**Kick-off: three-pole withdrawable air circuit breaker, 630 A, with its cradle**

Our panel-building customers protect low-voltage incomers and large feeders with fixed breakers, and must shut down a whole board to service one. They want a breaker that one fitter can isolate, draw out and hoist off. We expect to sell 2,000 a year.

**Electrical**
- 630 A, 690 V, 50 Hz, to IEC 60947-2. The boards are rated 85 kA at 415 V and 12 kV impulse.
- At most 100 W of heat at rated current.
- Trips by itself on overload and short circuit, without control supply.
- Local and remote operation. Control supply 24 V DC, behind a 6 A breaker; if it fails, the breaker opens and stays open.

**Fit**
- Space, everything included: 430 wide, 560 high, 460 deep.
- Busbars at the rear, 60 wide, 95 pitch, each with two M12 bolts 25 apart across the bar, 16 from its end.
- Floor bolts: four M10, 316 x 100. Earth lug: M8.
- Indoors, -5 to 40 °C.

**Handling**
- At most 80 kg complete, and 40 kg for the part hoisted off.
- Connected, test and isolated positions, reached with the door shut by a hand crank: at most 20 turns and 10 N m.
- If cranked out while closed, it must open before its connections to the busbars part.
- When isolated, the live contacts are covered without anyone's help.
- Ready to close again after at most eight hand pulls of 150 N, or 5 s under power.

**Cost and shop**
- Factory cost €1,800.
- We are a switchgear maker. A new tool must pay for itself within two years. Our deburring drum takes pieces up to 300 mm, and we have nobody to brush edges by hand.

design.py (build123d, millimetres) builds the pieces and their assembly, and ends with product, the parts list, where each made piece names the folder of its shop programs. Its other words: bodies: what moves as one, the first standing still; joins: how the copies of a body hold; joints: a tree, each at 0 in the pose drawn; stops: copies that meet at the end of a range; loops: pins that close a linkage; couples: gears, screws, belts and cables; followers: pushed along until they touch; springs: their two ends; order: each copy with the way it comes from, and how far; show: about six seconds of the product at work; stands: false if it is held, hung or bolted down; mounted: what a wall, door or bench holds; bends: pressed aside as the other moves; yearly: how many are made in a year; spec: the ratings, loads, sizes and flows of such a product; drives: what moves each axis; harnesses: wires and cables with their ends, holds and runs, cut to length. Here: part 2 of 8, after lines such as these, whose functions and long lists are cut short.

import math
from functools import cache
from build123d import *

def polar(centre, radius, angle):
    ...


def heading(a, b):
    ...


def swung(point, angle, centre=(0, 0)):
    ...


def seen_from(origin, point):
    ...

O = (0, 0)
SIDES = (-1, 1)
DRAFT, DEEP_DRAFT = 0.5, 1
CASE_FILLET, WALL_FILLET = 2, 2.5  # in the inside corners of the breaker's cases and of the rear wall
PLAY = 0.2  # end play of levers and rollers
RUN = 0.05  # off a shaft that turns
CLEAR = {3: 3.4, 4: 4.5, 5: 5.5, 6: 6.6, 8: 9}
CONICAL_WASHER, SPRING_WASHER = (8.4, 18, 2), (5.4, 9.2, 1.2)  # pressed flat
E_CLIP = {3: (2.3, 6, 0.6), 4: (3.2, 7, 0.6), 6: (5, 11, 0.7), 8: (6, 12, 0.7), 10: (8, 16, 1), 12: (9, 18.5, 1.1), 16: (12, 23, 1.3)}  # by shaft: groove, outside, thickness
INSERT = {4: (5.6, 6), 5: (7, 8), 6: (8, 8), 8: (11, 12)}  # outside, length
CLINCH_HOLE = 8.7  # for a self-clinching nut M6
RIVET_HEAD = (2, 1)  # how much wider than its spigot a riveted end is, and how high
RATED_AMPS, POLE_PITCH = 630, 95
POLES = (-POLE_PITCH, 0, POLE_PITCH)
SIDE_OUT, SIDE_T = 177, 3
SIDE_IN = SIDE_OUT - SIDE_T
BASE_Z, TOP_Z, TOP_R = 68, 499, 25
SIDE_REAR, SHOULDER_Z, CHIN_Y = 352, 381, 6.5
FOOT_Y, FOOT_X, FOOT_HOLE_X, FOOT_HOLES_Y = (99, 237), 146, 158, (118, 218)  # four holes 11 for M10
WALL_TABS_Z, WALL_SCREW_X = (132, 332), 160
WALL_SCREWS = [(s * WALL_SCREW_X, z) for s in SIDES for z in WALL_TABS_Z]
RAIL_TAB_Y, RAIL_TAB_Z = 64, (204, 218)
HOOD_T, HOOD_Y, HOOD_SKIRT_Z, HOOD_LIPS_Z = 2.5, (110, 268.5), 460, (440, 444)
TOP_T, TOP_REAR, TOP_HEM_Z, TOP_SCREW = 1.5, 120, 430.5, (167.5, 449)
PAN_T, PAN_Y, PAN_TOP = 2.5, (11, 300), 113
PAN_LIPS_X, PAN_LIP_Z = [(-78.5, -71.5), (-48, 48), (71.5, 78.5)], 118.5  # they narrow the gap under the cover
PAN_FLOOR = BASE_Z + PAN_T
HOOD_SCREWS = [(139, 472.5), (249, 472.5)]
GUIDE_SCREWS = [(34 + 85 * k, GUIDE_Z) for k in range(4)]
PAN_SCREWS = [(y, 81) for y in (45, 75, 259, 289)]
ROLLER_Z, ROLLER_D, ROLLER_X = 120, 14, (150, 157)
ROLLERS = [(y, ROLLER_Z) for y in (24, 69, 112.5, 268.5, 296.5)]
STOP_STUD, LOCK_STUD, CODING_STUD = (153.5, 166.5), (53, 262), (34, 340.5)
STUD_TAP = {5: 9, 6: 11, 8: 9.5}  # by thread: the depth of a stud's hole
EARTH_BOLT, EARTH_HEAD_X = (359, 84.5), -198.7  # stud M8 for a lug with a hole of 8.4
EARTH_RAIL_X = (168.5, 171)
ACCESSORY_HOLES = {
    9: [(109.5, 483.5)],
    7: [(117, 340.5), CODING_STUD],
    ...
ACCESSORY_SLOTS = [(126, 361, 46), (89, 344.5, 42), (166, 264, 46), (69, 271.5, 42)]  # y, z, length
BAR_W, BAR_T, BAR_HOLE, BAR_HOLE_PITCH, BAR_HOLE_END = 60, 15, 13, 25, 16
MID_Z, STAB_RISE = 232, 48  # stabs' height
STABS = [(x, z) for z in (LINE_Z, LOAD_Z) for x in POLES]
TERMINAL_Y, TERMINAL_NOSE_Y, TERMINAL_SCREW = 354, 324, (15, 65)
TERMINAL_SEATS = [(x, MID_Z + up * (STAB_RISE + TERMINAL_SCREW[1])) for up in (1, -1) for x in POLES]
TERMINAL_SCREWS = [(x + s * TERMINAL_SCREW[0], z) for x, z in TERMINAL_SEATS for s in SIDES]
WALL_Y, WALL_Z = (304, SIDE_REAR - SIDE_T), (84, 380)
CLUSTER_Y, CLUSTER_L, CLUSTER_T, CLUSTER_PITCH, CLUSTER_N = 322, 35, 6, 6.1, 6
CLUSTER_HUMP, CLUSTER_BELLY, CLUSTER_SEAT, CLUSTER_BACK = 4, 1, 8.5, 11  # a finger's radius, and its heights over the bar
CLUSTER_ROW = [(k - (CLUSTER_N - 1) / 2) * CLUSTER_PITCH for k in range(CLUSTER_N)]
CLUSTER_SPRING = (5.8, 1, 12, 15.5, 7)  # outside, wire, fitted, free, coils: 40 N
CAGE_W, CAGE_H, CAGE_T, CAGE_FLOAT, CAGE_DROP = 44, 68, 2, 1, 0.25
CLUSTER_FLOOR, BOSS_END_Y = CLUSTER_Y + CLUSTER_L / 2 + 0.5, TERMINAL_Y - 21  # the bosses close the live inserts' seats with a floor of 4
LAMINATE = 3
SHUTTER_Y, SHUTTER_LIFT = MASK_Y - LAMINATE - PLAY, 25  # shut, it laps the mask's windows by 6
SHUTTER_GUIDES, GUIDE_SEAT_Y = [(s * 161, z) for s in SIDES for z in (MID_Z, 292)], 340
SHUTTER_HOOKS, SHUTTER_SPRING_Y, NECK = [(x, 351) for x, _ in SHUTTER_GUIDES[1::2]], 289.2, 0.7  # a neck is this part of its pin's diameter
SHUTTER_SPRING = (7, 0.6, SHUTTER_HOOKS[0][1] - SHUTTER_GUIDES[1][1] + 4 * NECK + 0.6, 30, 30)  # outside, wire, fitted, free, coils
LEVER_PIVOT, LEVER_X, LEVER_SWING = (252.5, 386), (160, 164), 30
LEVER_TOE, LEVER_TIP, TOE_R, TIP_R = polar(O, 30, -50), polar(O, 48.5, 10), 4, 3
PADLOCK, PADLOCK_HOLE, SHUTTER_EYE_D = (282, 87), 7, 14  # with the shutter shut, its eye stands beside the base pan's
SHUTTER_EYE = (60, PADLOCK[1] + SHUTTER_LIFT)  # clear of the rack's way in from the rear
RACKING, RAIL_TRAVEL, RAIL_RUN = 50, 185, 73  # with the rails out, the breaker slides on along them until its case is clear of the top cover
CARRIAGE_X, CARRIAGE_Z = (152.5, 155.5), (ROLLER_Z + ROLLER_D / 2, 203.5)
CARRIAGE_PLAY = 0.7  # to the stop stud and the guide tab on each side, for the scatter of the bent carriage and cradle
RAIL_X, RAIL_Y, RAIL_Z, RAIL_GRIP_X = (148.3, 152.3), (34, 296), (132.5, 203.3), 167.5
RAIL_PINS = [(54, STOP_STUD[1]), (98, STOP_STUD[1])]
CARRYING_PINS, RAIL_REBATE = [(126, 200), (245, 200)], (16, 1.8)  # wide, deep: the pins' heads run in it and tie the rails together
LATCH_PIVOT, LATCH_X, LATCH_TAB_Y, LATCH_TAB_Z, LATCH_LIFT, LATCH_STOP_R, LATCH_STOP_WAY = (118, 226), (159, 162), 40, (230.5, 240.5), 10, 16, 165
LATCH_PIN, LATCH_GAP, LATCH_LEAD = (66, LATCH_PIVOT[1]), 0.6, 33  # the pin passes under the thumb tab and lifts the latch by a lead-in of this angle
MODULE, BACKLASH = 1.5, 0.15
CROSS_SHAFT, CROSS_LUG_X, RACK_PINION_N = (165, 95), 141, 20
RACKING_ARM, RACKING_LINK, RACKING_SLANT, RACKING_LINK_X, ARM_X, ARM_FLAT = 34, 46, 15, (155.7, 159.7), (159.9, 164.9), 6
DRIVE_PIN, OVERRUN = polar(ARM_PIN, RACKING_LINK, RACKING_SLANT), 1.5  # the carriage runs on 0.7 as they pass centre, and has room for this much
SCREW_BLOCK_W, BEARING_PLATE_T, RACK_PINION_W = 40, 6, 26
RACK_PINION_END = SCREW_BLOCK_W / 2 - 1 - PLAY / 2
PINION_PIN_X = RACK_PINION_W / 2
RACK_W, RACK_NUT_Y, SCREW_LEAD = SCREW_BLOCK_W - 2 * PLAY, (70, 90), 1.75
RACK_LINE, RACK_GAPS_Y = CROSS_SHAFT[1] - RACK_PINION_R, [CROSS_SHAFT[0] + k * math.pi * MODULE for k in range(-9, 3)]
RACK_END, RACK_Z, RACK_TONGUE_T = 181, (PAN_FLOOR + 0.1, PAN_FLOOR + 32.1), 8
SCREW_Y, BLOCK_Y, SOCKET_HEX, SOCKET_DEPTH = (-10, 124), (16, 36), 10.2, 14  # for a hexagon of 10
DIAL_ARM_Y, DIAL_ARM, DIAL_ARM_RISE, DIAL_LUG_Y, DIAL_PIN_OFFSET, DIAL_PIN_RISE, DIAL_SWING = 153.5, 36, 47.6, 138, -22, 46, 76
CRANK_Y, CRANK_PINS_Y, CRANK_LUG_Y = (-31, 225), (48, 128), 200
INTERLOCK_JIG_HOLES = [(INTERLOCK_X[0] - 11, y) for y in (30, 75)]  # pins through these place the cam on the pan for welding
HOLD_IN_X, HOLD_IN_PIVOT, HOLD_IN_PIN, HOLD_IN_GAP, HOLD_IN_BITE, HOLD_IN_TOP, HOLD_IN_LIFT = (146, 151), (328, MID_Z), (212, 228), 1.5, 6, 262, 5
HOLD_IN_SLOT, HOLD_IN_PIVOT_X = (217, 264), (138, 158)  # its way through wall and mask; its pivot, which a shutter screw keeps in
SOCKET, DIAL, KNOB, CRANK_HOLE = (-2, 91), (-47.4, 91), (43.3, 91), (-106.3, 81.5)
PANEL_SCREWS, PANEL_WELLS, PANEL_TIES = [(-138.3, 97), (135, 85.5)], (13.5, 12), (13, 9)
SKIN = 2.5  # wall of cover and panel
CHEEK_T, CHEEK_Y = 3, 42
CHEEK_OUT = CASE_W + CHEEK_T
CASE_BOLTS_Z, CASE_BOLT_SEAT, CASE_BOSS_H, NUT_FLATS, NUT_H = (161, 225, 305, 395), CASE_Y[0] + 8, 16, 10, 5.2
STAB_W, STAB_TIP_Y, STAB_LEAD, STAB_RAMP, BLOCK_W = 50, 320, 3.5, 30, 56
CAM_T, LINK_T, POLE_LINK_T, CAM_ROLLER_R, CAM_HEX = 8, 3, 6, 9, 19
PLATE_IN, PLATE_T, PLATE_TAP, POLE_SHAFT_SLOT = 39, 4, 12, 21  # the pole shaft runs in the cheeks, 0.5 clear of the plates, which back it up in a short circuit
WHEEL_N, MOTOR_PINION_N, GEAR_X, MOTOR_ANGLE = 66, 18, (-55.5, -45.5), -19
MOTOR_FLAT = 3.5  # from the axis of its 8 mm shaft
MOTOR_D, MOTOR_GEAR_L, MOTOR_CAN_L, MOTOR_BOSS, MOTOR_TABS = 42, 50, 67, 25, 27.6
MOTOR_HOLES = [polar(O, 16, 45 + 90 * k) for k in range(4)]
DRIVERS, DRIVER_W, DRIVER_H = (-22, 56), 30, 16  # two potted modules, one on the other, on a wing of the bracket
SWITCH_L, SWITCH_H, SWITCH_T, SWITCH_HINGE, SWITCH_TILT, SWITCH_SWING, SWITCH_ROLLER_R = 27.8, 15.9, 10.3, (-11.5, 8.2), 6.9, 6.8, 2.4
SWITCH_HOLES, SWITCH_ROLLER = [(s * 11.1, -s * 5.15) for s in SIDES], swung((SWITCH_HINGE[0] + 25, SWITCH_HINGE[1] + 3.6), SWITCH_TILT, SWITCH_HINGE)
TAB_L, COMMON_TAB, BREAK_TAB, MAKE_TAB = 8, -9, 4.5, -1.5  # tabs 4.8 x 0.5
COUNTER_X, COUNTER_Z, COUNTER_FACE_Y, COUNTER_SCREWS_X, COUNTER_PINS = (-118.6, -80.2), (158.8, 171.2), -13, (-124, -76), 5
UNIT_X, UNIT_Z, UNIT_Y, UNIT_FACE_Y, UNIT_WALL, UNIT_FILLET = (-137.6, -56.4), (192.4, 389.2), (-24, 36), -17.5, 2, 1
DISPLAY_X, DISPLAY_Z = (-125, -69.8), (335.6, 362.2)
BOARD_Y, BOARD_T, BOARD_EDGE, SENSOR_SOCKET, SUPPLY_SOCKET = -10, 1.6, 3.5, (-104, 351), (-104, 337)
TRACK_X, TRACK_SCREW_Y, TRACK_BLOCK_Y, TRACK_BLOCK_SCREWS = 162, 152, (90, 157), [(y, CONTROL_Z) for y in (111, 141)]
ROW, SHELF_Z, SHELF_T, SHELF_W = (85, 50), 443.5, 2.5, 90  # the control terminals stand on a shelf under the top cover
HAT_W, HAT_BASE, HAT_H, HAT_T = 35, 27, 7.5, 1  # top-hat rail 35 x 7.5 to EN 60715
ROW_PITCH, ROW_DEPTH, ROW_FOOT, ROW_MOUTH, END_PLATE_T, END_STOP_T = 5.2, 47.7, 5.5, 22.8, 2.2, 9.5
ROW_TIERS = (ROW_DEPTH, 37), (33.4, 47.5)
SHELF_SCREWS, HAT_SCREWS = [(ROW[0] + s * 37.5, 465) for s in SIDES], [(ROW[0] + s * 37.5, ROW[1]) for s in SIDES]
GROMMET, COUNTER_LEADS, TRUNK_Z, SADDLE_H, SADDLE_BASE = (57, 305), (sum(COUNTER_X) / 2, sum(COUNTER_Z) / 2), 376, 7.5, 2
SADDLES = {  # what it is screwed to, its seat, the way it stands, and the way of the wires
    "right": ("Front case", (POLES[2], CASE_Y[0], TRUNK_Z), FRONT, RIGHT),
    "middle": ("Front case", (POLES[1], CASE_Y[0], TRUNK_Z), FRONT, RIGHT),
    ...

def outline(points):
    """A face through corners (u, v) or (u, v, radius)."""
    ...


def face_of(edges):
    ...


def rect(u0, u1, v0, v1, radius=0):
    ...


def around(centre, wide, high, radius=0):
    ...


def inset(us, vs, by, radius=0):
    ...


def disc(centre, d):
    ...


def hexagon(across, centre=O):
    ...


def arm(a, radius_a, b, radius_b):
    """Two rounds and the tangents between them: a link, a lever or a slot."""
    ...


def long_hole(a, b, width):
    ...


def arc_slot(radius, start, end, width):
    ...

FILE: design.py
def band(points, t, radius=None):
    """The section of a bent strip about its middle line; the inside radius is t unless given."""
    radius = t if radius is None else radius
    ways = [heading(a, b) for a, b in zip(points, points[1:])]
    left, right = [], []
    for point, before, after in zip(points, [ways[0], *ways], [*ways, ways[-1]]):
        turn = (after - before + 180) % 360 - 180
        for side, edge in ((1, left), (-1, right)):
            corner = polar(point, t / 2 / math.cos(math.radians(turn / 2)), before + turn / 2 + side * 90)
            edge.append((*corner, (radius if turn * side > 0 else radius + t) if turn else 0))
    return outline(left + right[::-1])


def before_crown(xs, y, rise):
    """All that lies in front of a face at y which is crowned between xs, seen from above."""
    corners = [(xs[1], y), (200, y), (200, -60), (-200, -60), (-200, y), (xs[0], y)]
    return face_of([Edge.make_three_point_arc(corners[-1], (sum(xs) / 2, y - rise), corners[0]), *[Edge.make_line(a, b) for a, b in zip(corners, corners[1:])]])


def stepped(*steps, start=0, edge=0.3):
    """Half the section of a turned piece along z, from steps (diameter, length), with both ends chamfered."""
    points, z = [], start
    for d, length in steps:
        points += [(d / 2, z), (d / 2, z + length)]
        z += length
    first, last = points[0][0], points[-1][0]
    return Plane.XZ * outline([(0, start), (first - edge, start), (first, start + edge), *points[1:-1], (last, z - edge), (last - edge, z), (0, z)])


def clip_end(d):
    """The groove for an E-clip and the end of the pin beyond it."""
    groove, _, t = E_CLIP[d]
    return [(groove, t + 0.05), (d - RUN, d / 5)]


def neck_end(d):
    """The neck for a spring's hook and the end of the pin beyond it."""
    return [(NECK * d, 0.4 * d), (d, 0.4 * d)]


def riveted_pin(spigot, plate, *steps):
    """Its shoulder stands on a plate at z = 0; its spigot is spread behind the plate."""
    wider, high = RIVET_HEAD
    with BuildPart() as pin:
        revolve(stepped((spigot + wider, high), (spigot, plate), *steps, start=-plate - high), Axis.Z)
    return pin.part


def gear(teeth):
    """Involute teeth, with one tooth on +u."""
    pitch = MODULE * teeth / 2
    base, root, tip = pitch * math.cos(math.radians(20)), pitch - 1.25 * MODULE, pitch + MODULE

    def half(r):
        roll = [math.tan(a) - a for a in (math.radians(20), math.acos(min(base / r, 1)))]
        return math.degrees((math.pi * MODULE / 2 - BACKLASH / 2) / (2 * pitch) + roll[0] - roll[1])

    radii = [max(base, root) + (tip - max(base, root)) * k / 3 for k in range(4)]
    edges = []
    for k in range(teeth):
        at, step = 360 * k / teeth, 360 / teeth
        for side in SIDES:
            edges.append(Edge.make_spline([Vector(*polar(O, r, at + side * half(r))) for r in radii]))
            if base > root:
                edges.append(Edge.make_line(*[polar(O, r, at + side * half(root)) for r in (root, base)]))
        edges.append(Edge.make_three_point_arc(*[polar(O, tip, at + s * half(tip)) for s in (-1, 0, 1)]))
        edges.append(Edge.make_three_point_arc(*[polar(O, root, at + a) for a in (half(root), step / 2, step - half(root))]))
    return face_of(edges)


def cam_flank(pitch, angles):
    """The points that a roller touches whose middle lies at pitch(angle) from the shaft."""
    points = []
    for angle in angles:
        before, here, after = (polar(O, pitch(angle + d), angle + d) for d in (-0.01, 0, 0.01))
        points.append(Vector(*polar(here, CAM_ROLLER_R, heading(before, after) + 90)))
    return points


def pad(axis, faces, start, end, draft=0, mode=Mode.ADD, radius=0):
    """Extrudes a face, or several, from start to end along x (sketch in y, z), y (x, z) or z (x, y); with draft they narrow on the way, and a radius rounds the far end."""
    plane = {"x": Plane.YZ, "y": Plane.XZ, "z": Plane.XY}[axis]
    if axis == "y":
        start, end = -start, -end
    solids = []
    for face in faces if isinstance(faces, list) else [faces]:
        reach = face.normal_at() * abs(end - start)
        solid = Solid.extrude_taper(face, reach, draft) if draft else Solid.extrude(face, reach)
        if (solid.center().Z < 0) != (end < start):
            solid = solid.mirror(Plane.XY)
        if radius:
            solid = solid.fillet(radius, max(solid.faces(), key=lambda side: abs(side.center().Z)).edges())
        solids.append(plane.offset(start).from_local_coords(solid))
    add(solids, mode=mode)


def pocket(axis, faces, start, end, draft=0, radius=0):
    pad(axis, faces, start, end, draft, Mode.SUBTRACT, radius)


def drill(axis, d, centres, start, end):
    pocket(axis, [disc(centre, d) for centre in centres], start, end)


def roots(part, y):
    """The edges round all that stands on a piece's flat faces at y."""
    return [edge for face in part.faces().filter_by(Plane.XZ) if abs(face.center().Y - y) < 1e-6 for wire in face.inner_wires() for edge in wire.edges()]


def rooted(face, start, end, radius):
    """A drafted wall or boss along y that grows out of a skin, with a fillet round its root."""
    pad("y", face, start, end, DRAFT)
    room = Solid.extrude(Plane.XZ.offset(-min(start, end) - 0.1) * face, (0, abs(end - start) - 0.2, 0)).bounding_box()
    fillet([edge for edge in edges() if room.add(edge.bounding_box()).diagonal < room.diagonal + 1e-3], radius)


def crowned_room(xs, zs, ys, crown, rise, draft):
    """The inside of a shell with a crowned face, open to the rear and with rounded corners."""
    face, back = ys
    with BuildPart() as room:
        pad("y", inset(xs, zs, SKIN), back, face - rise, draft)
        pocket("z", before_crown(crown, face + SKIN, rise), *zs)
        fillet(room.edges().filter_by(lambda edge: edge.center().Y < back - 1), SKIN / 2)
    return room.part


def insert_seats(axis, d, centres, face, way):
    """Straight seats for inserts, and room beyond them for the screws' tips."""
    outside, length = INSERT[d]
    drill(axis, outside, centres, face, face + way * (length + 0.5))
    pocket(axis, [disc(centre, d + 0.6) for centre in centres], face + way * length, face + way * (length + 5), DRAFT)


def saddle_holes(piece, axis):
    """Where the cable saddles' screws lie on a piece, seen along this axis."""
    return [tuple(v for v, name in zip(seat, "xyz") if name != axis) for on, seat, _, _ in SADDLES.values() if on == piece]


def holes(d, *centres):
    with Locations(*centres):
        Circle(d / 2, mode=Mode.SUBTRACT)


def cut(*faces):
    add(list(faces), mode=Mode.SUBTRACT)


def groove(d, z):
    """An E-clip's groove in a shaft along z, from z upward."""
    root, _, t = E_CLIP[d]
    revolve(Plane.XZ * rect(root / 2, d, z - 0.025, z + t + 0.025), Axis.Z, mode=Mode.SUBTRACT)


def span(pair):
    return pair[1] - pair[0]


def middle(pair):
    return sum(pair) / 2


def mirrored(piece):
    with BuildPart() as other_hand:
        mirror(piece, Plane.YZ)
    return other_hand.part


# ---------------------------------------------------------------- Standard parts and bought units

def make_cap_screw(d, length):
    head, key = {3: (5.5, 2.5), 4: (7, 3), 5: (8.5, 4), 6: (10, 5), 8: (13, 6)}[d]
    with BuildPart() as screw:
        revolve(stepped((d, length), (head, d), start=-length, edge=0.5), Axis.Z)
        pocket("z", hexagon(key), 0.45 * d, d)
    return screw.part


def make_button_screw(d, length):
    head, high, key = {3: (5.7, 1.65, 2), 4: (7.6, 2.2, 2.5), 5: (9.5, 2.75, 3), 6: (10.5, 3.3, 4)}[d]
    with BuildPart() as screw:
        revolve(Plane.XZ * outline([(0, -length), (d / 2, -length), (d / 2, 0), (head / 2, 0), (head / 2, 0.3 * high), (0.3 * head, high, high), (0, high)]), Axis.Z)
        pocket("z", hexagon(key), 0.3 * high, high)
    return screw.part


def make_pan_screw(d, length):
    head, high = {2.2: (4.2, 1.8), 2.5: (5, 2.1), 2.9: (5.5, 2.4), 4: (8, 3.1), 4.2: (8, 3.5), 5: (9.5, 3.7)}[d]
    with BuildPart() as screw:
        revolve(Plane.XZ * outline([(0, -length), (d / 2 - 0.5, -length), (d / 2, 0.5 - length), (d / 2, 0), (head / 2, 0), (head / 2, high, 0.55 * high), (0, high)]), Axis.Z)
        for wide, long in ((0.2 * d, d), (d, 0.2 * d)):
            pocket("z", around(O, wide, long), 0.4 * high, high)
    return screw.part


def make_earth_bolt():
    with BuildPart() as bolt:
        revolve(stepped((8, 35), (15, 5.3), start=-35, edge=0.7), Axis.Z)
        pad("z", hexagon(13), -35, 5.3, mode=Mode.INTERSECT)
    return bolt.part


def make_nut(d, across, high, collar=0):
    with BuildPart() as nut:
        revolve(stepped((across * 1.16, high), edge=across / 16), Axis.Z)
        pad("z", hexagon(across), 0, high, mode=Mode.INTERSECT)
        if collar:
            pad("z", disc(O, across - 1.1), high, high + collar)
        drill("z", d, [O], 0, high + collar)
    return nut.part


def make_square_nut():
    """Its flat face bears on the case; 3 N m on the bolt is twice what the arc's pressure asks."""
    with BuildPart() as nut:
        pad("z", around(O, NUT_FLATS, NUT_FLATS), 0, NUT_H)
        chamfer(nut.faces().sort_by(Axis.Z)[-1].edges(), 0.6)
        drill("z", 6, [O], 0, NUT_H)
    return nut.part


def make_clinch_nut():
    with BuildPart() as nut:
        pad("z", disc(O, 11), 0, 4)
        pad("z", disc(O, CLINCH_HOLE), 0, -0.9)
        drill("z", 6, [O], -0.9, 4)
    return nut.part


def make_ring(bore, outside, high):
    with BuildPart() as ring:
        revolve(Plane.XZ * rect(bore / 2, outside / 2, 0, high), Axis.Z)
    return ring.part


def make_o_ring(bore, cord):
    with BuildPart() as ring:
        Torus((bore + cord) / 2, cord / 2)
    return ring.part


def make_spring_washer():
    with BuildPart() as washer:
        add(make_ring(*SPRING_WASHER))
        pocket("z", rect(0, SPRING_WASHER[1], -0.15, 0.15), 0, SPRING_WASHER[2])
    return washer.part


def make_insert(d):
    outside, length = INSERT[d]
    with BuildPart() as insert:
        revolve(Plane.XZ * rect(d / 2, outside / 2, -length, 0), Axis.Z)
    return insert.part


def make_e_clip(shaft):
    root, outside, t = E_CLIP[shaft]
    with BuildPart() as clip:
        with BuildSketch():
            Circle(outside / 2)
            holes(root, O)
            cut(outline([(0, -0.42 * root), (outside, -0.7 * root), (outside, 0.7 * root), (0, 0.42 * root)]))
        extrude(amount=t)
    return clip.part


def make_dowel(d, length):
    with BuildPart() as dowel:
        revolve(stepped((d, length), edge=d / 10), Axis.Z)
    return dowel.part


def make_spring_pin(d, length):
    with BuildPart() as pin:
        revolve(stepped((d, length), start=-length / 2, edge=d / 10), Axis.Z)
        drill("z", 0.6 * d, [O], -length, length)
        pocket("z", rect(-0.3, 0.3, -d, 0), -length, length)
    return pin.part


def make_necked_pin(d, length):
    """A grooved pin; a spring is hooked in its neck, 0.6 d from the end."""
    with BuildPart() as pin:
        revolve(stepped((d, length - 0.8 * d), *neck_end(d)), Axis.Z)
    return pin.part


def make_bush(bore, length):
    with BuildPart() as bush:
        revolve(stepped((bore + 2, length - 1), (bore + 8, 1), start=1 - length), Axis.Z)
        drill("z", bore, [O], -length, 1)
    return bush.part


def make_standoff(length):
    with BuildPart() as standoff:
        pad("z", hexagon(7), 0, length)
        pad("z", disc(O, 5), -7, 0)
        drill("z", 4, [O], length - 12, length)
    return standoff.part


def make_motor():
    end = -MOTOR_GEAR_L - MOTOR_CAN_L
    with BuildPart() as motor:
        revolve(stepped((13, 2), (MOTOR_D - 0.2, MOTOR_CAN_L), (MOTOR_D, MOTOR_GEAR_L), (MOTOR_BOSS, 2.5), start=end - 2), Axis.Z)
        drill("z", 4, MOTOR_HOLES, -8, 0)
        drill("z", 8.2, [O], -8, 2.5)
        for side in SIDES:
            pad("z", around((side * MOTOR_TABS / 2, 0), 0.5, 3.8), end - 6, end)
    return motor.part


def make_motor_shaft():
    with BuildPart() as shaft:
        revolve(stepped((8 - RUN, 30), start=-8), Axis.Z)
        pocket("z", rect(MOTOR_FLAT - RUN / 2, 5, -4, 4), -GEAR_X[1] - PLATE_IN, 22)
        groove(8, -GEAR_X[0] - PLATE_IN)
    return shaft.part


def make_counter():
    z = middle(COUNTER_Z)
    with BuildPart() as counter:
        pad("y", inset(COUNTER_X, (z - 10, z + 10), -0.5, 1), COUNTER_FACE_Y, CHEEK_Y)
        pad("y", inset(COUNTER_SCREWS_X, (z, z), -5, 2), CHEEK_Y - 3, CHEEK_Y)
        drill("y", CLEAR[4], [(x, z) for x in COUNTER_SCREWS_X], CHEEK_Y - 3, CHEEK_Y)
        drill("y", 8.6, [(x, z) for x in COUNTER_SCREWS_X], COUNTER_FACE_Y, CHEEK_Y - 3)
        pad("y", [disc((COUNTER_LEADS[0] + s * COUNTER_PINS / 2, z), 1) for s in SIDES], CHEEK_Y, CHEEK_Y + TAB_L)
        for k in range(5):  # the number wheels' windows
            pocket("y", around((-109.9 + 6.8 * k, z), 3, 4.6, 1.4), COUNTER_FACE_Y, COUNTER_FACE_Y + 3)
    return counter.part


def make_switch():
    (u, v), mid, end, under = SWITCH_HINGE, SWITCH_T / 2, SWITCH_L / 2, -SWITCH_H / 2
    with BuildPart() as switch:
        pad("z", around(O, SWITCH_L, SWITCH_H, 1), 0, SWITCH_T)
        for z in (0, SWITCH_T - 2.4):
            pad("z", around((u, v - 0.05), 3, 2), z, z + 2.4)
        drill("z", 1.6, [SWITCH_HINGE], 1, SWITCH_T - 1)
        drill("z", 3.1, SWITCH_HOLES, 0, SWITCH_T)
        drill("y", 4, [(6.3, mid)], 2, 14)
        tabs = [around((COMMON_TAB, under - TAB_L / 2), 0.5, TAB_L), *[around((end + TAB_L / 2, tab), TAB_L, 0.5) for tab in (BREAK_TAB, MAKE_TAB)]]
        pad("z", tabs, mid - 2.4, mid + 2.4)
    return switch.part


def make_switch_lever():
    (u, v), mid = SWITCH_HINGE, SWITCH_T / 2
    blade = [(0, 0.4), (26.5, 0.4), (26.5, 3.8), (23.5, 3.8), (23.5, 0.9), (0, 0.9)]
    with BuildPart() as lever:
        pad("z", disc(SWITCH_HINGE, 1.4), 1.1, SWITCH_T - 1.1)
        pad("z", outline([swung((u + a, v + b), SWITCH_TILT, SWITCH_HINGE) for a, b in blade]), mid - 2.2, mid + 2.2)
        pad("z", disc(SWITCH_ROLLER, 2 * SWITCH_ROLLER_R), mid - 1.6, mid + 1.6)
        pad("y", disc((6.3, mid), 3), 6.85, 10.85)
    return lever.part


def make_potted_module():
    with BuildPart() as module:
        pad("z", around(O, DRIVER_W, DRIVER_W, 2), 0, DRIVER_H)
        drill("z", CLEAR[4], [O], 0, DRIVER_H)
    return module.part


def make_display():
    with BuildPart() as display:
        pad("y", inset(DISPLAY_X, DISPLAY_Z, -1.5), UNIT_FACE_Y + UNIT_WALL + PLAY, BOARD_Y)
    return display.part


def make_setting_dial():
    with BuildPart() as dial:
        pad("z", around(O, 10, 10), 0, 5)
        revolve(stepped((5.2, 3.4), start=5), Axis.Z)
        pocket("z", around(O, 0.7, 3.6), 7.4, 8.4)
    return dial.part


def on_hat_rail(wide, *tiers):
    """A block from tiers (depth, height), whose lips take a top-hat rail that runs along x."""
    pad("x", [rect(-deep / 2, deep / 2, 0, high) for deep, high in tiers], -wide / 2, wide / 2)
    pocket("x", [rect(-16, 16, 0, ROW_FOOT), rect(-(HAT_W + PLAY) / 2, (HAT_W + PLAY) / 2, ROW_FOOT - HAT_T - PLAY, ROW_FOOT)], -wide / 2, wide / 2)


def make_control_terminal():
    with BuildPart() as terminal:
        on_hat_rail(ROW_PITCH, *ROW_TIERS)
        pocket("x", [around((s * ROW_DEPTH / 2, ROW_MOUTH), 16, 8) for s in SIDES], -ROW_PITCH / 4, ROW_PITCH / 4)
        drill("z", 3.6, [(0, s * 10) for s in SIDES], ROW_TIERS[0][1], ROW_TIERS[1][1])
    return terminal.part


def make_end_plate():
    with BuildPart() as plate:
        on_hat_rail(END_PLATE_T, *ROW_TIERS)
    return plate.part


def make_end_stop():
    with BuildPart() as clamp:
        on_hat_rail(END_STOP_T, (45, 20), (32, 33))
        drill("z", 5.5, [(0, s * 10) for s in SIDES], 20, 33)
    return clamp.part


def make_hat_rail():
    wall, low, high = (HAT_BASE - HAT_T) / 2, HAT_T / 2, HAT_H - HAT_T / 2
    with BuildPart() as rail:
        pad("x", band([(-HAT_W / 2, high), (-wall, high), (-wall, low), (wall, low), (wall, high), (HAT_W / 2, high)], HAT_T, 0.8), -SHELF_W / 2, SHELF_W / 2)
        drill("z", CLEAR[4], [seen_from(ROW, screw) for screw in HAT_SCREWS], 0, HAT_T)
    return rail.part


def make_cable_saddle():
    """The wires lie on it along y; the tie passes under its two bridges."""
    with BuildPart() as saddle:
        pad("z", around(O, 13, 8, 1.5), 0, SADDLE_H)
        pocket("x", rect(-1.6, 1.6, SADDLE_H - 3, SADDLE_H - 1.3), -7, 7)
        drill("z", 6.2, [O], SADDLE_BASE, SADDLE_H)
        drill("z", 3.2, [O], 0, SADDLE_BASE)
    return saddle.part


def make_grommet():
    with BuildPart() as grommet:
        revolve(stepped((11, 2), (10, PLATE_T), (14, 2), start=-2, edge=0.8), Axis.Z)
        drill("z", 7, [O], -2, PLATE_T + 2)
    return grommet.part


# ---------------------------------------------------------------- Cradle frame

@cache
def side_plate():
    x, bend = SIDE_OUT - SIDE_T / 2, 2 * SIDE_T
    with BuildPart() as side:
        with BuildSketch(Plane.YZ.offset(SIDE_IN)):
            add(outline([(0, TOP_Z, TOP_R), (HOOD_Y[1], TOP_Z), (HOOD_Y[1], 482), (302, 450), (302, SHOULDER_Z), (SIDE_REAR, SHOULDER_Z), (SIDE_REAR, 93), (369, 93, 2),
                         (369, BASE_Z, 2), (CHIN_Y, BASE_Z), (CHIN_Y, 193.5), (RAIL_TAB_Y, 193.5), (RAIL_TAB_Y, 201), (RAIL_TAB_Y + bend, 201), (RAIL_TAB_Y + bend, 221), (0, 221)]))
            cut(rect(144, 273, 424, 457, 1.5), rect(192, 283, 396.5, 404.5, 1.5))  # gas vents
            cut(outline([(31, 424.5), (96, 424.5), (96, 429.5), (44, 429.5), (44, 457), (31, 457)]), rect(27.5, 43, 374, 390.5), rect(68, 83.5, 374, 390.5))
            cut(arm((145, 329.5), 11, (175, 329.5), 11), arm((174, 331), 10, (155, 338), 10), arm((84.5, 294.5), 11, (118, 294.5), 11), arm((117, 300), 10, (103, 301), 10))
            cut(*[around((y, z), length, 4.5, 2) for y, z, length in ACCESSORY_SLOTS], around((16, 82), 5, 21, 2))
            cut(rect(0, 9, 430, 468), rect(0, 8, 370, 378), rect(GUIDE_SEAT_Y, SIDE_REAR, MID_Z - 15, MID_Z + 15), rect(FOOT_Y[0] - 3, FOOT_Y[1] + 3, BASE_Z, BASE_Z + bend))
            cut(*[rect(335, SIDE_REAR, z - 16, z + 16) for z in WALL_TABS_Z])
            for d, centres in ACCESSORY_HOLES.items():
                holes(d, *centres)
            holes(CLEAR[6], *HOOD_SCREWS, *GUIDE_SCREWS, *PAN_SCREWS, *ROLLERS)
            holes(CLEAR[5], STOP_STUD, LOCK_STUD)
            holes(CLEAR[8], LEVER_PIVOT, EARTH_BOLT)
        extrude(amount=SIDE_T)
        pad("y", band([(x, BASE_Z + bend), (x, BASE_Z + SIDE_T / 2), (FOOT_X, BASE_Z + SIDE_T / 2)], SIDE_T), *FOOT_Y)
        drill("z", 11, [(FOOT_HOLE_X, y) for y in FOOT_HOLES_Y], BASE_Z, BASE_Z + SIDE_T)
        for z in WALL_TABS_Z:
            pad("z", band([(x, 335), (x, SIDE_REAR - SIDE_T / 2), (WALL_SCREW_X - 10, SIDE_REAR - SIDE_T / 2)], SIDE_T), z - 13.5, z + 13.5)
        drill("y", CLEAR[6], [(WALL_SCREW_X, z) for z in WALL_TABS_Z], WALL_Y[1], SIDE_REAR)
        pad("z", band([(x, RAIL_TAB_Y + bend), (x, RAIL_TAB_Y + SIDE_T / 2), (CARRIAGE_X[1] + CARRIAGE_PLAY, RAIL_TAB_Y + SIDE_T / 2)], SIDE_T), *RAIL_TAB_Z)  # guides the carriage
        pad("z", band([(x, 9), (x, SIDE_T / 2), (159, SIDE_T / 2)], SIDE_T), 433.5, 464)
        drill("y", 5, [TOP_SCREW], 0, SIDE_T)
        pad("y", band([(x, 457), (x, 452.5), (184.5, 452.5)], SIDE_T), 32, 43)  # lifting tab
    return side.part


def make_left_side():
    return mirrored(side_plate())


def make_right_side():
    with BuildPart() as side:
        add(side_plate())
        drill("x", CLEAR[4], TRACK_BLOCK_SCREWS, SIDE_IN, SIDE_OUT)
        drill("x", 3, saddle_holes("Right side", "x"), SIDE_IN, SIDE_OUT)
    return side.part


def make_top_cover():
    with BuildPart() as cover:
        pad("x", band([(-TOP_T / 2, TOP_HEM_Z), (-TOP_T / 2, TOP_Z + TOP_T / 2), (TOP_REAR, TOP_Z + TOP_T / 2)], TOP_T, TOP_R), -SIDE_OUT, SIDE_OUT)
        for x0, x1 in ((-31, 33), (116, 120)):
            pocket("z", rect(x0, x1, TOP_REAR - 9, TOP_REAR), TOP_Z, TOP_Z + TOP_T)
        drill("y", CLEAR[5], [(s * TOP_SCREW[0], TOP_SCREW[1]) for s in SIDES], -TOP_T, 0)
    return cover.part


def make_arc_hood():
    """Its lips keep the arc's gas from the control terminals in front and the main terminals behind."""
    x, z, top = SIDE_IN - HOOD_T / 2, TOP_Z - HOOD_T / 2, (HOOD_Y[0] + 8, HOOD_Y[1] - 2 * HOOD_T - 0.5)
    with BuildPart() as hood:
        pad("y", band([(-x, HOOD_SKIRT_Z), (-x, z), (x, z), (x, HOOD_SKIRT_Z)], HOOD_T), *top)
        for s, root, face, hem in zip(SIDES, top, HOOD_Y, HOOD_LIPS_Z):
            pad("x", band([(root, z), (face - s * HOOD_T / 2, z), (face - s * HOOD_T / 2, hem)], HOOD_T), 6 - SIDE_IN, SIDE_IN - 6)
        drill("x", CLINCH_HOLE, HOOD_SCREWS, -SIDE_IN, SIDE_IN)
        drill("y", 4, SHELF_SCREWS, HOOD_Y[0], HOOD_Y[0] + HOOD_T)
        drill("y", 3, saddle_holes("Arc hood", "y"), HOOD_Y[0], HOOD_Y[0] + HOOD_T)
    return hood.part


def make_base_pan():
    z, front, half = BASE_Z + PAN_T / 2, (PAN_Y[0], PAN_Y[0] + PAN_T), SIDE_IN - 2
    with BuildPart() as pan:
        pad("x", band([(middle(front), PAN_TOP), (middle(front), z), (PAN_Y[1], z)], PAN_T), -half, half)
        pad("y", [rect(*xs, PAN_TOP, PAN_LIP_Z) for xs in PAN_LIPS_X], *front)
        for s in SIDES:
            pad("y", rect(s * 155.8, s * 165.5, PAN_TOP, 126.5), *front)
            pocket("z", rect(s * 166, s * half, 27, PAN_Y[1]), BASE_Z, PAN_FLOOR)
            pocket("z", rect(s * 132, s * half, FOOT_Y[0] - 6, FOOT_Y[1] + 6), BASE_Z, PAN_FLOOR)
            for ys in ((30, 90), (246, PAN_Y[1])):
                pad("y", band([(s * 166, z), (s * (SIDE_IN - PAN_T / 2), z), (s * (SIDE_IN - PAN_T / 2), 92)], PAN_T), *ys)
            lug = s * (CROSS_LUG_X - PAN_T / 2)  # carries the cross shaft
            pad("y", band([(s * 132, z), (lug, z), (lug, 111)], PAN_T), CROSS_SHAFT[0] - 25, CROSS_SHAFT[0] + 25)
        for (x, _), y, top in ((DIAL, DIAL_LUG_Y, 99), (CRANK_HOLE, CRANK_LUG_Y, 93)):  # lanced lugs
            pocket("z", rect(x - 13, x + 13, y - 4, y + 30), BASE_Z, PAN_FLOOR)
            pad("x", band([(y - 4, z), (y + PAN_T / 2, z), (y + PAN_T / 2, top)], PAN_T), x - 10.5, x + 10.5)
        drill("x", CLINCH_HOLE, PAN_SCREWS, -SIDE_IN, SIDE_IN)
        drill("x", 18, [CROSS_SHAFT], -CROSS_LUG_X, CROSS_LUG_X)
        drill("z", 5, INTERLOCK_JIG_HOLES, BASE_Z, PAN_FLOOR)
        drill("y", 5, PANEL_SCREWS, *front)
        drill("y", 22, [SOCKET], *front)
        drill("y", 16.5, [CRANK_HOLE], *front)
        pocket("y", around(CRANK_HOLE, 12, 10.4, 1), CRANK_LUG_Y, CRANK_LUG_Y + PAN_T)
        drill("y", 5.2, [DIAL], PAN_Y[0], DIAL_LUG_Y + PAN_T)
        x, y = SHUTTER_EYE[0] - SHUTTER_EYE_D / 2 - 1 - PAN_T, PADLOCK[0]  # a lanced eye for the shutter's padlock
        pocket("z", rect(x - 4, x + 30, y - 10.5, y + 10.5), BASE_Z, PAN_FLOOR)
        pad("y", band([(x - 4, z), (x + PAN_T / 2, z), (x + PAN_T / 2, PADLOCK[1] + 10)], PAN_T), y - 8, y + 8)
        drill("x", PADLOCK_HOLE, [PADLOCK], x, x + PAN_T)
    return pan.part


def make_door_catch():
    with BuildPart() as catch:
        pad("y", outline([(148, 93), (167, 93), (167, 128, 1), (156, 128, 1), (156, 111), (148, 111)]), PAN_Y[0] - 2, PAN_Y[0])
    return catch.part


def make_guide_strip():
    """Its outer face lies on x = 0 and its middle on z = 0, so that it serves either side."""
    with BuildPart() as strip:
        pad("z", band([(-SIDE_T / 2, 296), (-SIDE_T / 2, 13.5), (-12, 13.5)], SIDE_T), -7.5, 7.5)
        drill("x", CLEAR[6], [(y, 0) for y, _ in GUIDE_SCREWS], -SIDE_T, 0)
    return strip.part


def make_right_earth_rail():
    x, t = middle(EARTH_RAIL_X), span(EARTH_RAIL_X)
    with BuildPart() as rail:
        pad("y", band([(x, 253), (x, 301), (x + 2.8, 309)], t), 24, 296)
        pocket("x", rect(24, 62, 253, 268), *EARTH_RAIL_X)
        drill("x", CLINCH_HOLE, GUIDE_SCREWS, *EARTH_RAIL_X)
    return rail.part


def make_left_earth_rail():
    return mirrored(make_right_earth_rail())


def side_stud(thread, *steps):
    """A stud that stands on the inside of a side plate, at z = 0, held by a screw from outside."""
    with BuildPart() as stud:
        revolve(stepped(*steps), Axis.Z)
        drill("z", thread, [O], 0, STUD_TAP[thread])
    return stud.part


def make_roller_stud():
    return side_stud(6, (10, SIDE_IN - ROLLER_X[1] - PLAY / 2), (8 - RUN, span(ROLLER_X) + PLAY), *clip_end(8))


def make_stop_stud():
    return side_stud(5, (12, SIDE_IN - CARRIAGE_X[1] - CARRIAGE_PLAY), (8, span(CARRIAGE_X) + PLAY))


def make_lock_stud():
    return side_stud(5, (8, SIDE_IN - LATCH_X[0] + 0.5))


def make_coding_stud():
    return side_stud(6, (8.5, 10), (9.5, 5.4))


def make_lever_stud():
    return side_stud(8, (16, SIDE_IN - LEVER_X[1] - PLAY / 2), (10 - RUN, span(LEVER_X) + PLAY), *clip_end(10))


def make_carriage_roller():
    with BuildPart() as roller:
        revolve(stepped((ROLLER_D, span(ROLLER_X))), Axis.Z)
        drill("z", 8, [O], 0, span(ROLLER_X))
    return roller.part


# ---------------------------------------------------------------- Rear wall, terminals and shutter

def hold_in_slots(play, higher=0):
    low, high = HOLD_IN_SLOT
    return [rect(s * (HOLD_IN_X[0] - play), s * (HOLD_IN_X[1] + play), low, high + higher, 2) for s in SIDES]


def make_rear_wall():
    front, rear = WALL_Y
    ways = [(x, z, 1 if z > MID_Z else -1) for x, z in STABS]
    cores = [around((x, MID_Z), 64, 16, 3) for x in POLES] + [around((x + s * 30.5, z + up * 26), 7, 18, 3) for x, z in STABS for s in SIDES for up in SIDES]
    for s in SIDES:
        cores += [around((s * POLE_PITCH / 2, middle(zs)), 19, span(zs), 3) for zs in ((91, 213), (225, 239), (251, 373))]  # two ribs carry the hold-in hooks' pull across
        cores += [rect(s * 133, s * 149, *zs, 3) for zs in ((91, HOLD_IN_SLOT[0] - 6), (HOLD_IN_SLOT[1] + 6, 373))]
        cores += [rect(s * 154, s * 168, *zs, 3) for zs in ((91, 122), (142, 212), (252, 282), (302, 322), (342, 373))]
    with BuildPart() as wall:
        pad("y", rect(PLAY - SIDE_IN, SIDE_IN - PLAY, *WALL_Z), front, rear, DRAFT)
        chamfer(wall.faces().sort_by(Axis.Y)[-1].edges().filter_by(lambda edge: abs(edge.center().X) > WALL_SCREW_X), 2.5)
        pad("y", [around(seat, BAR_W, 40, 3) for seat in TERMINAL_SEATS], rear, TERMINAL_Y, DRAFT)
        fillet(roots(wall.part, rear), WALL_FILLET)
        pocket("y", [rect(s * middle(HOLD_IN_X), s * 180, HOLD_IN_SLOT[0], MID_Z + 15) for s in SIDES], rear, GUIDE_SEAT_Y, DRAFT)
        pocket("y", [around(stab, CAGE_W + 0.8, CAGE_H + 2 * CAGE_FLOAT, 2) for stab in STABS], front, CLUSTER_FLOOR, DRAFT, 1.5)
        pocket("y", [around(stab, BAR_W + 2, BAR_T + 2, 1.5) for stab in STABS], front, CLUSTER_FLOOR, DRAFT)
        pocket("y", [around((x, z + up * 9), CAGE_W + 0.8, 9) for x, z, up in ways], front, CLUSTER_FLOOR, DRAFT)  # the fillets stop short of the terminals' windows
        pocket("y", [rect(x - BAR_W / 2 - 1, x + BAR_W / 2 + 1, z - up * 8.5, z + up * 12.5, 1.5) for x, z, up in ways], rear, CLUSTER_FLOOR, DRAFT)
        pocket("y", [rect(x - 32, x + 32, z + up * 41, z + up * 93, 3) for x, z, up in ways], front, rear - 5, DRAFT, WALL_FILLET)
        pad("y", [disc(screw, 21) for screw in TERMINAL_SCREWS], rear - 5, BOSS_END_Y, DRAFT)
        fillet(roots(wall.part, rear - 5), WALL_FILLET)
        pocket("y", cores, rear, front + 6, DRAFT, WALL_FILLET)
        pocket("y", [around(screw, 13, 11, 3) for screw in WALL_SCREWS], front, rear - 17, DRAFT, WALL_FILLET)
        pocket("y", [disc(guide, CLEAR[5] + 0.6) for guide in SHUTTER_GUIDES], front, GUIDE_SEAT_Y, DRAFT)
        pocket("y", [disc(guide, 11) for guide in SHUTTER_GUIDES], rear, GUIDE_SEAT_Y, DRAFT)
        pocket("y", hold_in_slots(0.6), rear, front, DRAFT)
        pocket("y", [disc(guide, CLEAR[5] + 0.5) for guide in SHUTTER_GUIDES[::2]], GUIDE_SEAT_Y, HOLD_IN_PIVOT[0], DRAFT)  # these holes cross the pivots' seats, and are cored from both sides
        for s in SIDES:
            drill("x", 10.1, [HOLD_IN_PIVOT], s * (HOLD_IN_PIVOT_X[0] - PLAY), s * SIDE_IN)
        insert_seats("y", 6, WALL_SCREWS, rear, -1)
        insert_seats("y", 8, TERMINAL_SCREWS, TERMINAL_Y, -1)
    return wall.part

def make_terminal():
    """The leg that the cluster grips lies on z = 0."""
    y, end = TERMINAL_Y + BAR_T / 2, MID_Z - STAB_RISE
    with BuildPart() as terminal:
        pad("x", band([(TERMINAL_NOSE_Y, 0), (y, 0), (y, end)], BAR_T), -BAR_W / 2, BAR_W / 2)
        drill("y", BAR_HOLE, [(s * BAR_HOLE_PITCH / 2, end - BAR_HOLE_END) for s in SIDES], TERMINAL_Y, TERMINAL_Y + BAR_T)
        drill("y", CLEAR[8], [(s * TERMINAL_SCREW[0], TERMINAL_SCREW[1]) for s in SIDES], TERMINAL_Y, TERMINAL_Y + BAR_T)
    return terminal.part


def make_cluster_finger():
    """Its two humps stand on v = 0: one on the stab, one on the terminal. With the stab out, its belly rests on the cage's middle bar."""
    end, hump = CLUSTER_L / 2, CLUSTER_HUMP
    with BuildPart() as finger:
        with BuildSketch():
            add(outline([(-end, hump), (hump - end, CLUSTER_BELLY), (end - hump, CLUSTER_BELLY), (end, hump), (end, CLUSTER_BACK, 2), (-end, CLUSTER_BACK, 2)]))
            with Locations(*[(s * (end - hump), hump) for s in SIDES]):
                Circle(hump)
            cut(around((0, CLUSTER_BACK), CLUSTER_SPRING[0] + 2 * PLAY, 2 * (CLUSTER_BACK - CLUSTER_SEAT)))
        extrude(amount=CLUSTER_T / 2, both=True)
    return finger.part


def make_cluster_spring():
    return coil_spring(*CLUSTER_SPRING)


def make_cluster_cage():
    """It stands between the stab's tip and the terminal's nose, with a window for each row of fingers and a peg for each spring."""
    bar, seat, half = BAR_T / 2 + CLUSTER_BELLY - CAGE_DROP, BAR_T / 2 + CLUSTER_SEAT + CLUSTER_SPRING[2], (CLUSTER_N * CLUSTER_PITCH + PLAY) / 2
    with BuildPart() as cage:
        with BuildSketch():
            add(around(O, CAGE_W, CAGE_H, 2))
            cut(*[rect(-half, half, up * bar, up * seat) for up in SIDES])
            add([around((x, up * seat), 3, 6, 1) for up in SIDES for x in CLUSTER_ROW])
        extrude(amount=CAGE_T / 2, both=True)
    return cage.part


def stab_windows():
    return [around(stab, STAB_W + 6, BAR_T + 4, 2) for stab in STABS]


def make_shutter_mask():
    with BuildPart() as mask:
        with BuildSketch():
            add(rect(-170, 170, 140, 345, 4))
            cut(*stab_windows(), *hold_in_slots(0.6))
            cut(*[long_hole((x, z - SHUTTER_LIFT), (x, z + SHUTTER_LIFT), 8) for x, z in SHUTTER_HOOKS])
            holes(CLEAR[5], *SHUTTER_GUIDES)
        extrude(amount=LAMINATE)
    return mask.part


def make_shutter():
    tip, (x, z) = LEVER_PIVOT[1] + LEVER_TIP[1] + TIP_R, SHUTTER_EYE
    tongue = [(x - 20, 160, 4), (x - 20, z - 11, 4), (x + 20, z - 11, 4), (x + 20, 160, 4)]  # carries the padlock's eye under the breaker
    with BuildPart() as shutter:
        with BuildSketch():
            add(outline([(-172, 160, 4), *tongue, (172, 160, 4), (172, tip + 6, 4), (152, tip + 6, 4), (152, 330, 8), (-152, 330, 8), (-152, tip + 6, 4), (-172, tip + 6, 4)]))
            cut(*stab_windows(), *hold_in_slots(0.8, SHUTTER_LIFT / 2))
            cut(*[arm((x, z - 1), 5.15, (x, z + SHUTTER_LIFT - 0.15), 5.15) for x, z in SHUTTER_GUIDES])
            cut(*[rect(s * (LEVER_X[0] - 1), s * (LEVER_X[1] + 1), tip - 2 * TIP_R - SHUTTER_LIFT - 4, tip) for s in SIDES])
            holes(4, *SHUTTER_HOOKS)
            holes(8, SHUTTER_EYE)
        extrude(amount=LAMINATE)
    return shutter.part


def make_shutter_guide():
    with BuildPart() as guide:
        revolve(stepped((10, LAMINATE + 2 * PLAY), (14, 2.6)), Axis.Z)
        drill("z", 5, [O], 0, 6)
    return guide.part


def make_shutter_post():
    """An upper guide, which also anchors a spring."""
    with BuildPart() as post:
        revolve(stepped((10, LAMINATE + 2 * PLAY), (14, 2.6), (8, 5), *neck_end(4)), Axis.Z)
        drill("z", 5, [O], 0, STUD_TAP[5])
    return post.part


def make_shutter_hook():
    return riveted_pin(4, LAMINATE, (8, SHUTTER_Y - SHUTTER_SPRING_Y - 0.8), *neck_end(4))


def make_shutter_eye():
    """With the shutter shut, a padlock ties it to the base pan's eye."""
    reach = SHUTTER_Y - PADLOCK[0]
    with BuildPart() as eye:
        add(riveted_pin(8, LAMINATE, (SHUTTER_EYE_D, reach + 8)))
        drill("x", PADLOCK_HOLE, [(0, reach)], -SHUTTER_EYE_D, SHUTTER_EYE_D)
    return eye.part


def make_shutter_spring():
    return hooked_spring(*SHUTTER_SPRING)


def make_shutter_lever():
    with BuildPart() as lever:
        with BuildSketch():
            add([arm(O, 10, LEVER_TOE, TOE_R), arm(O, 8, (LEVER_TIP[0] - 1, LEVER_TIP[1] - 1), 2), disc(LEVER_TIP, 2 * TIP_R)])
            holes(10, O)
        extrude(amount=span(LEVER_X) / 2, both=True)
    return lever.part


# ---------------------------------------------------------------- Carriage, rails and racking drive

def make_carriage():
    x, t, (low, high), (y, z) = middle(CARRIAGE_X), span(CARRIAGE_X), CARRIAGE_Z, DRIVE_PIN
    beam, neck, under_pin = (183, 227), 122, LATCH_PIN[1] - 5
    lug = [(y - 13, neck), (y - 13, z - 11, 8), (y + 12, z - 11, 8), (y + 12, low, 2)]
    with BuildPart() as carriage:
        with BuildSketch(Plane.YZ.offset(CARRIAGE_X[0]), Plane.YZ.offset(-CARRIAGE_X[1])):
            add(outline([(44, low + 2), (54, low), (beam[0], low), (beam[0], neck), *lug, (280, low), (290, low + 2),
                         (290, high, 4), (140, high, 6), (130, 240, 6), (94, 240, 6), (88, under_pin, 4), (44, under_pin, 4)]))
            cut(arm((STOP_STUD[0] - OVERRUN, STOP_STUD[1]), 4.1, (STOP_STUD[0] + RACKING, STOP_STUD[1]), 4.1))
            holes(8, *RAIL_PINS, DRIVE_PIN, LATCH_PIVOT)
            holes(4, polar(LATCH_PIVOT, LATCH_STOP_R, LATCH_STOP_WAY))
        extrude(amount=t)
        pad("y", band([(-x, neck), (-x, 116.5), (x, 116.5), (x, neck)], t), *beam)
    return carriage.part


def rail_blank():
    x, t, (low, high) = middle(RAIL_X), span(RAIL_X), RAIL_Z
    with BuildPart() as rail:
        pad("z", band([(x, RAIL_Y[1]), (x, RAIL_Y[0] + t / 2), (RAIL_GRIP_X, RAIL_Y[0] + t / 2)], t), low, high)
        fillet(rail.edges().filter_by(Axis.Y).group_by(Axis.X)[-1], 10)
        pocket("x", arm(RAIL_PINS[0], 5.1, (RAIL_PINS[1][0] + RAIL_TRAVEL, RAIL_PINS[1][1]), 5.1), *RAIL_X)
        pocket("x", [rect(y - RAIL_RUN - 5.1, y + 5.1, z - 5, high + 10, 5) for y, z in CARRYING_PINS], *RAIL_X)
    return rail.part


def make_right_rail():
    wide, deep = RAIL_REBATE
    with BuildPart() as rail:
        add(rail_blank())
        pocket("x", [rect(y - RAIL_RUN - wide / 2, y + wide / 2, z - wide / 2, z + 2 * wide, wide / 2) for y, z in CARRYING_PINS], RAIL_X[1] - deep, RAIL_X[1])
    return rail.part


def make_left_rail():
    return mirrored(make_right_rail())


def make_rail_pin():
    return riveted_pin(8, span(CARRIAGE_X), (10, span(RAIL_X) + 2 * PLAY), (15, 2))


def make_drive_pin():
    return riveted_pin(8, span(CARRIAGE_X), (10 - RUN, span(RACKING_LINK_X) + 2 * PLAY), (18, 2))


def make_carrying_pin():
    """It rides on the rail, between its collar and its head."""
    deep = RAIL_REBATE[1]
    return riveted_pin(8, CHEEK_T, (16, RAIL_X[0] - CHEEK_OUT - PLAY), (10, span(RAIL_X) - deep + 2 * PLAY), (15, deep - PLAY))


def make_latch_pin():
    collar = (15, CARRIAGE_X[0] - CHEEK_OUT - 1.5)
    return riveted_pin(8, CHEEK_T, collar, (8, LATCH_X[1] + 1 - CHEEK_OUT - collar[1]))


def make_lifting_pin():
    """A sling's eye lies in its neck."""
    return riveted_pin(8, CHEEK_T, (13, 5), (8, 9), (13, 2.5))


def make_right_rail_latch():
    """About its pivot. The latch pin lifts it by the lead-in under its thumb tab, and its hook drops in front of the pin; the hump lies under the lock stud until the breaker is isolated."""
    x, t, tab, (under, over) = middle(LATCH_X), span(LATCH_X), LATCH_TAB_Y - LATCH_PIVOT[0], (z - LATCH_PIVOT[1] for z in LATCH_TAB_Z)
    (stud, hump), pin, front, nose = seen_from(LATCH_PIVOT, polar(LOCK_STUD, 4.6, 270)), LATCH_PIN[0] - LATCH_PIVOT[0], tab + 2 * t + 1, -4
    lead_in = (front + (under - nose) / math.tan(math.radians(LATCH_LEAD)), nose)
    with BuildPart() as latch:
        with BuildSketch(Plane.YZ.offset(LATCH_X[0])):
            add(outline([(9, -7.5, 6), (9, 11, 6), (-22, 11), (-27, hump, 2), (stud - 1, hump, 2), (front, hump - 3.5, 2), (front, under), lead_in,
                         (pin - 4 - LATCH_GAP, nose), (pin - 4 - LATCH_GAP, under, 2), (pin + 8, under, 3), (pin + 8, -7.5, 2)]))
            holes(8, O)
            cut(arc_slot(LATCH_STOP_R, LATCH_STOP_WAY, LATCH_STOP_WAY + LATCH_LIFT, 4.1))
        extrude(amount=t)
        pad("z", band([(x, front), (x, tab + t / 2), (CARRIAGE_X[0] - 1, tab + t / 2)], t), under, over)
    return latch.part


def make_left_rail_latch():
    return mirrored(make_right_rail_latch())


def make_latch_stud():
    return riveted_pin(8, span(CARRIAGE_X), (12, LATCH_X[0] - CARRIAGE_X[1] - PLAY / 2), (8 - RUN, span(LATCH_X) + PLAY), *clip_end(8))


def make_screw_block():
    with BuildPart() as block:
        with BuildSketch():
            add(rect(-SCREW_BLOCK_W / 2, SCREW_BLOCK_W / 2, PAN_FLOOR - SOCKET[1], 15))
            holes(14, O)
        extrude(amount=span(BLOCK_Y))
    return block.part


def make_bearing_plate():
    """It is low beside the thrust nut, for a spanner."""
    (front, block), (y, z), top, waist = BLOCK_Y, CROSS_SHAFT, SOCKET[1] + 12, 88
    with BuildPart() as plate:
        with BuildSketch():
            add(outline([(front + 3, PAN_FLOOR), (y + 40, PAN_FLOOR), (y + 40, PAN_FLOOR + 9, 3), (y + 11, z + 16, 10), (y - 11, z + 16, 10), (y - 40, waist, 10),
                         (block + 6, waist, 5), (block, top, 3), (front + 3, top, 3)]))
            holes(18, CROSS_SHAFT)
        extrude(amount=BEARING_PLATE_T / 2, both=True)
    return plate.part


def make_racking_screw():
    head = BLOCK_Y[0] - 1 - SCREW_Y[0]
    with BuildPart() as screw:
        revolve(stepped((18, head), (12 - RUN, span(BLOCK_Y)), (12, SCREW_Y[1] - BLOCK_Y[1] + 1), edge=0.8), Axis.Z)
        drill("z", SOCKET_HEX, [O], 0, SOCKET_DEPTH + 3)
        pocket("z", hexagon(SOCKET_HEX), 0, SOCKET_DEPTH)
    return screw.part


def make_rack():
    """Its tongue meets the screw block when the breaker is connected."""
    (low, high), (front, step) = RACK_Z, RACK_NUT_Y
    top, root, half, lean = RACK_LINE + MODULE, RACK_LINE - 1.25 * MODULE, (math.pi * MODULE + BACKLASH) / 4, math.tan(math.radians(20))
    with BuildPart() as rack:
        with BuildSketch(Plane.YZ):
            add(outline([(front, low), (RACK_END, low), (RACK_END, top), (step, top), (step, high), (front, high)]))
            add(rect(BLOCK_Y[1], front, low, low + RACK_TONGUE_T))
            for y in RACK_GAPS_Y:
                cut(outline([(y + s * (half + (z - RACK_LINE) * lean), z) for s, z in ((-1, root), (1, root), (1, top), (-1, top))]))
        extrude(amount=RACK_W / 2, both=True)
        drill("y", 12, [(0, SOCKET[1])], *RACK_NUT_Y)
    return rack.part


def make_rack_pinion():
    end = RACK_PINION_END
    with BuildPart() as pinion:
        pad("z", gear(RACK_PINION_N), -end, RACK_PINION_W - end)
        pad("z", disc(O, 25), RACK_PINION_W - end, end)
        drill("z", 16, [O], -end, end)
        drill("x", 5, [(0, PINION_PIN_X)], -13, 13)
    return pinion.part
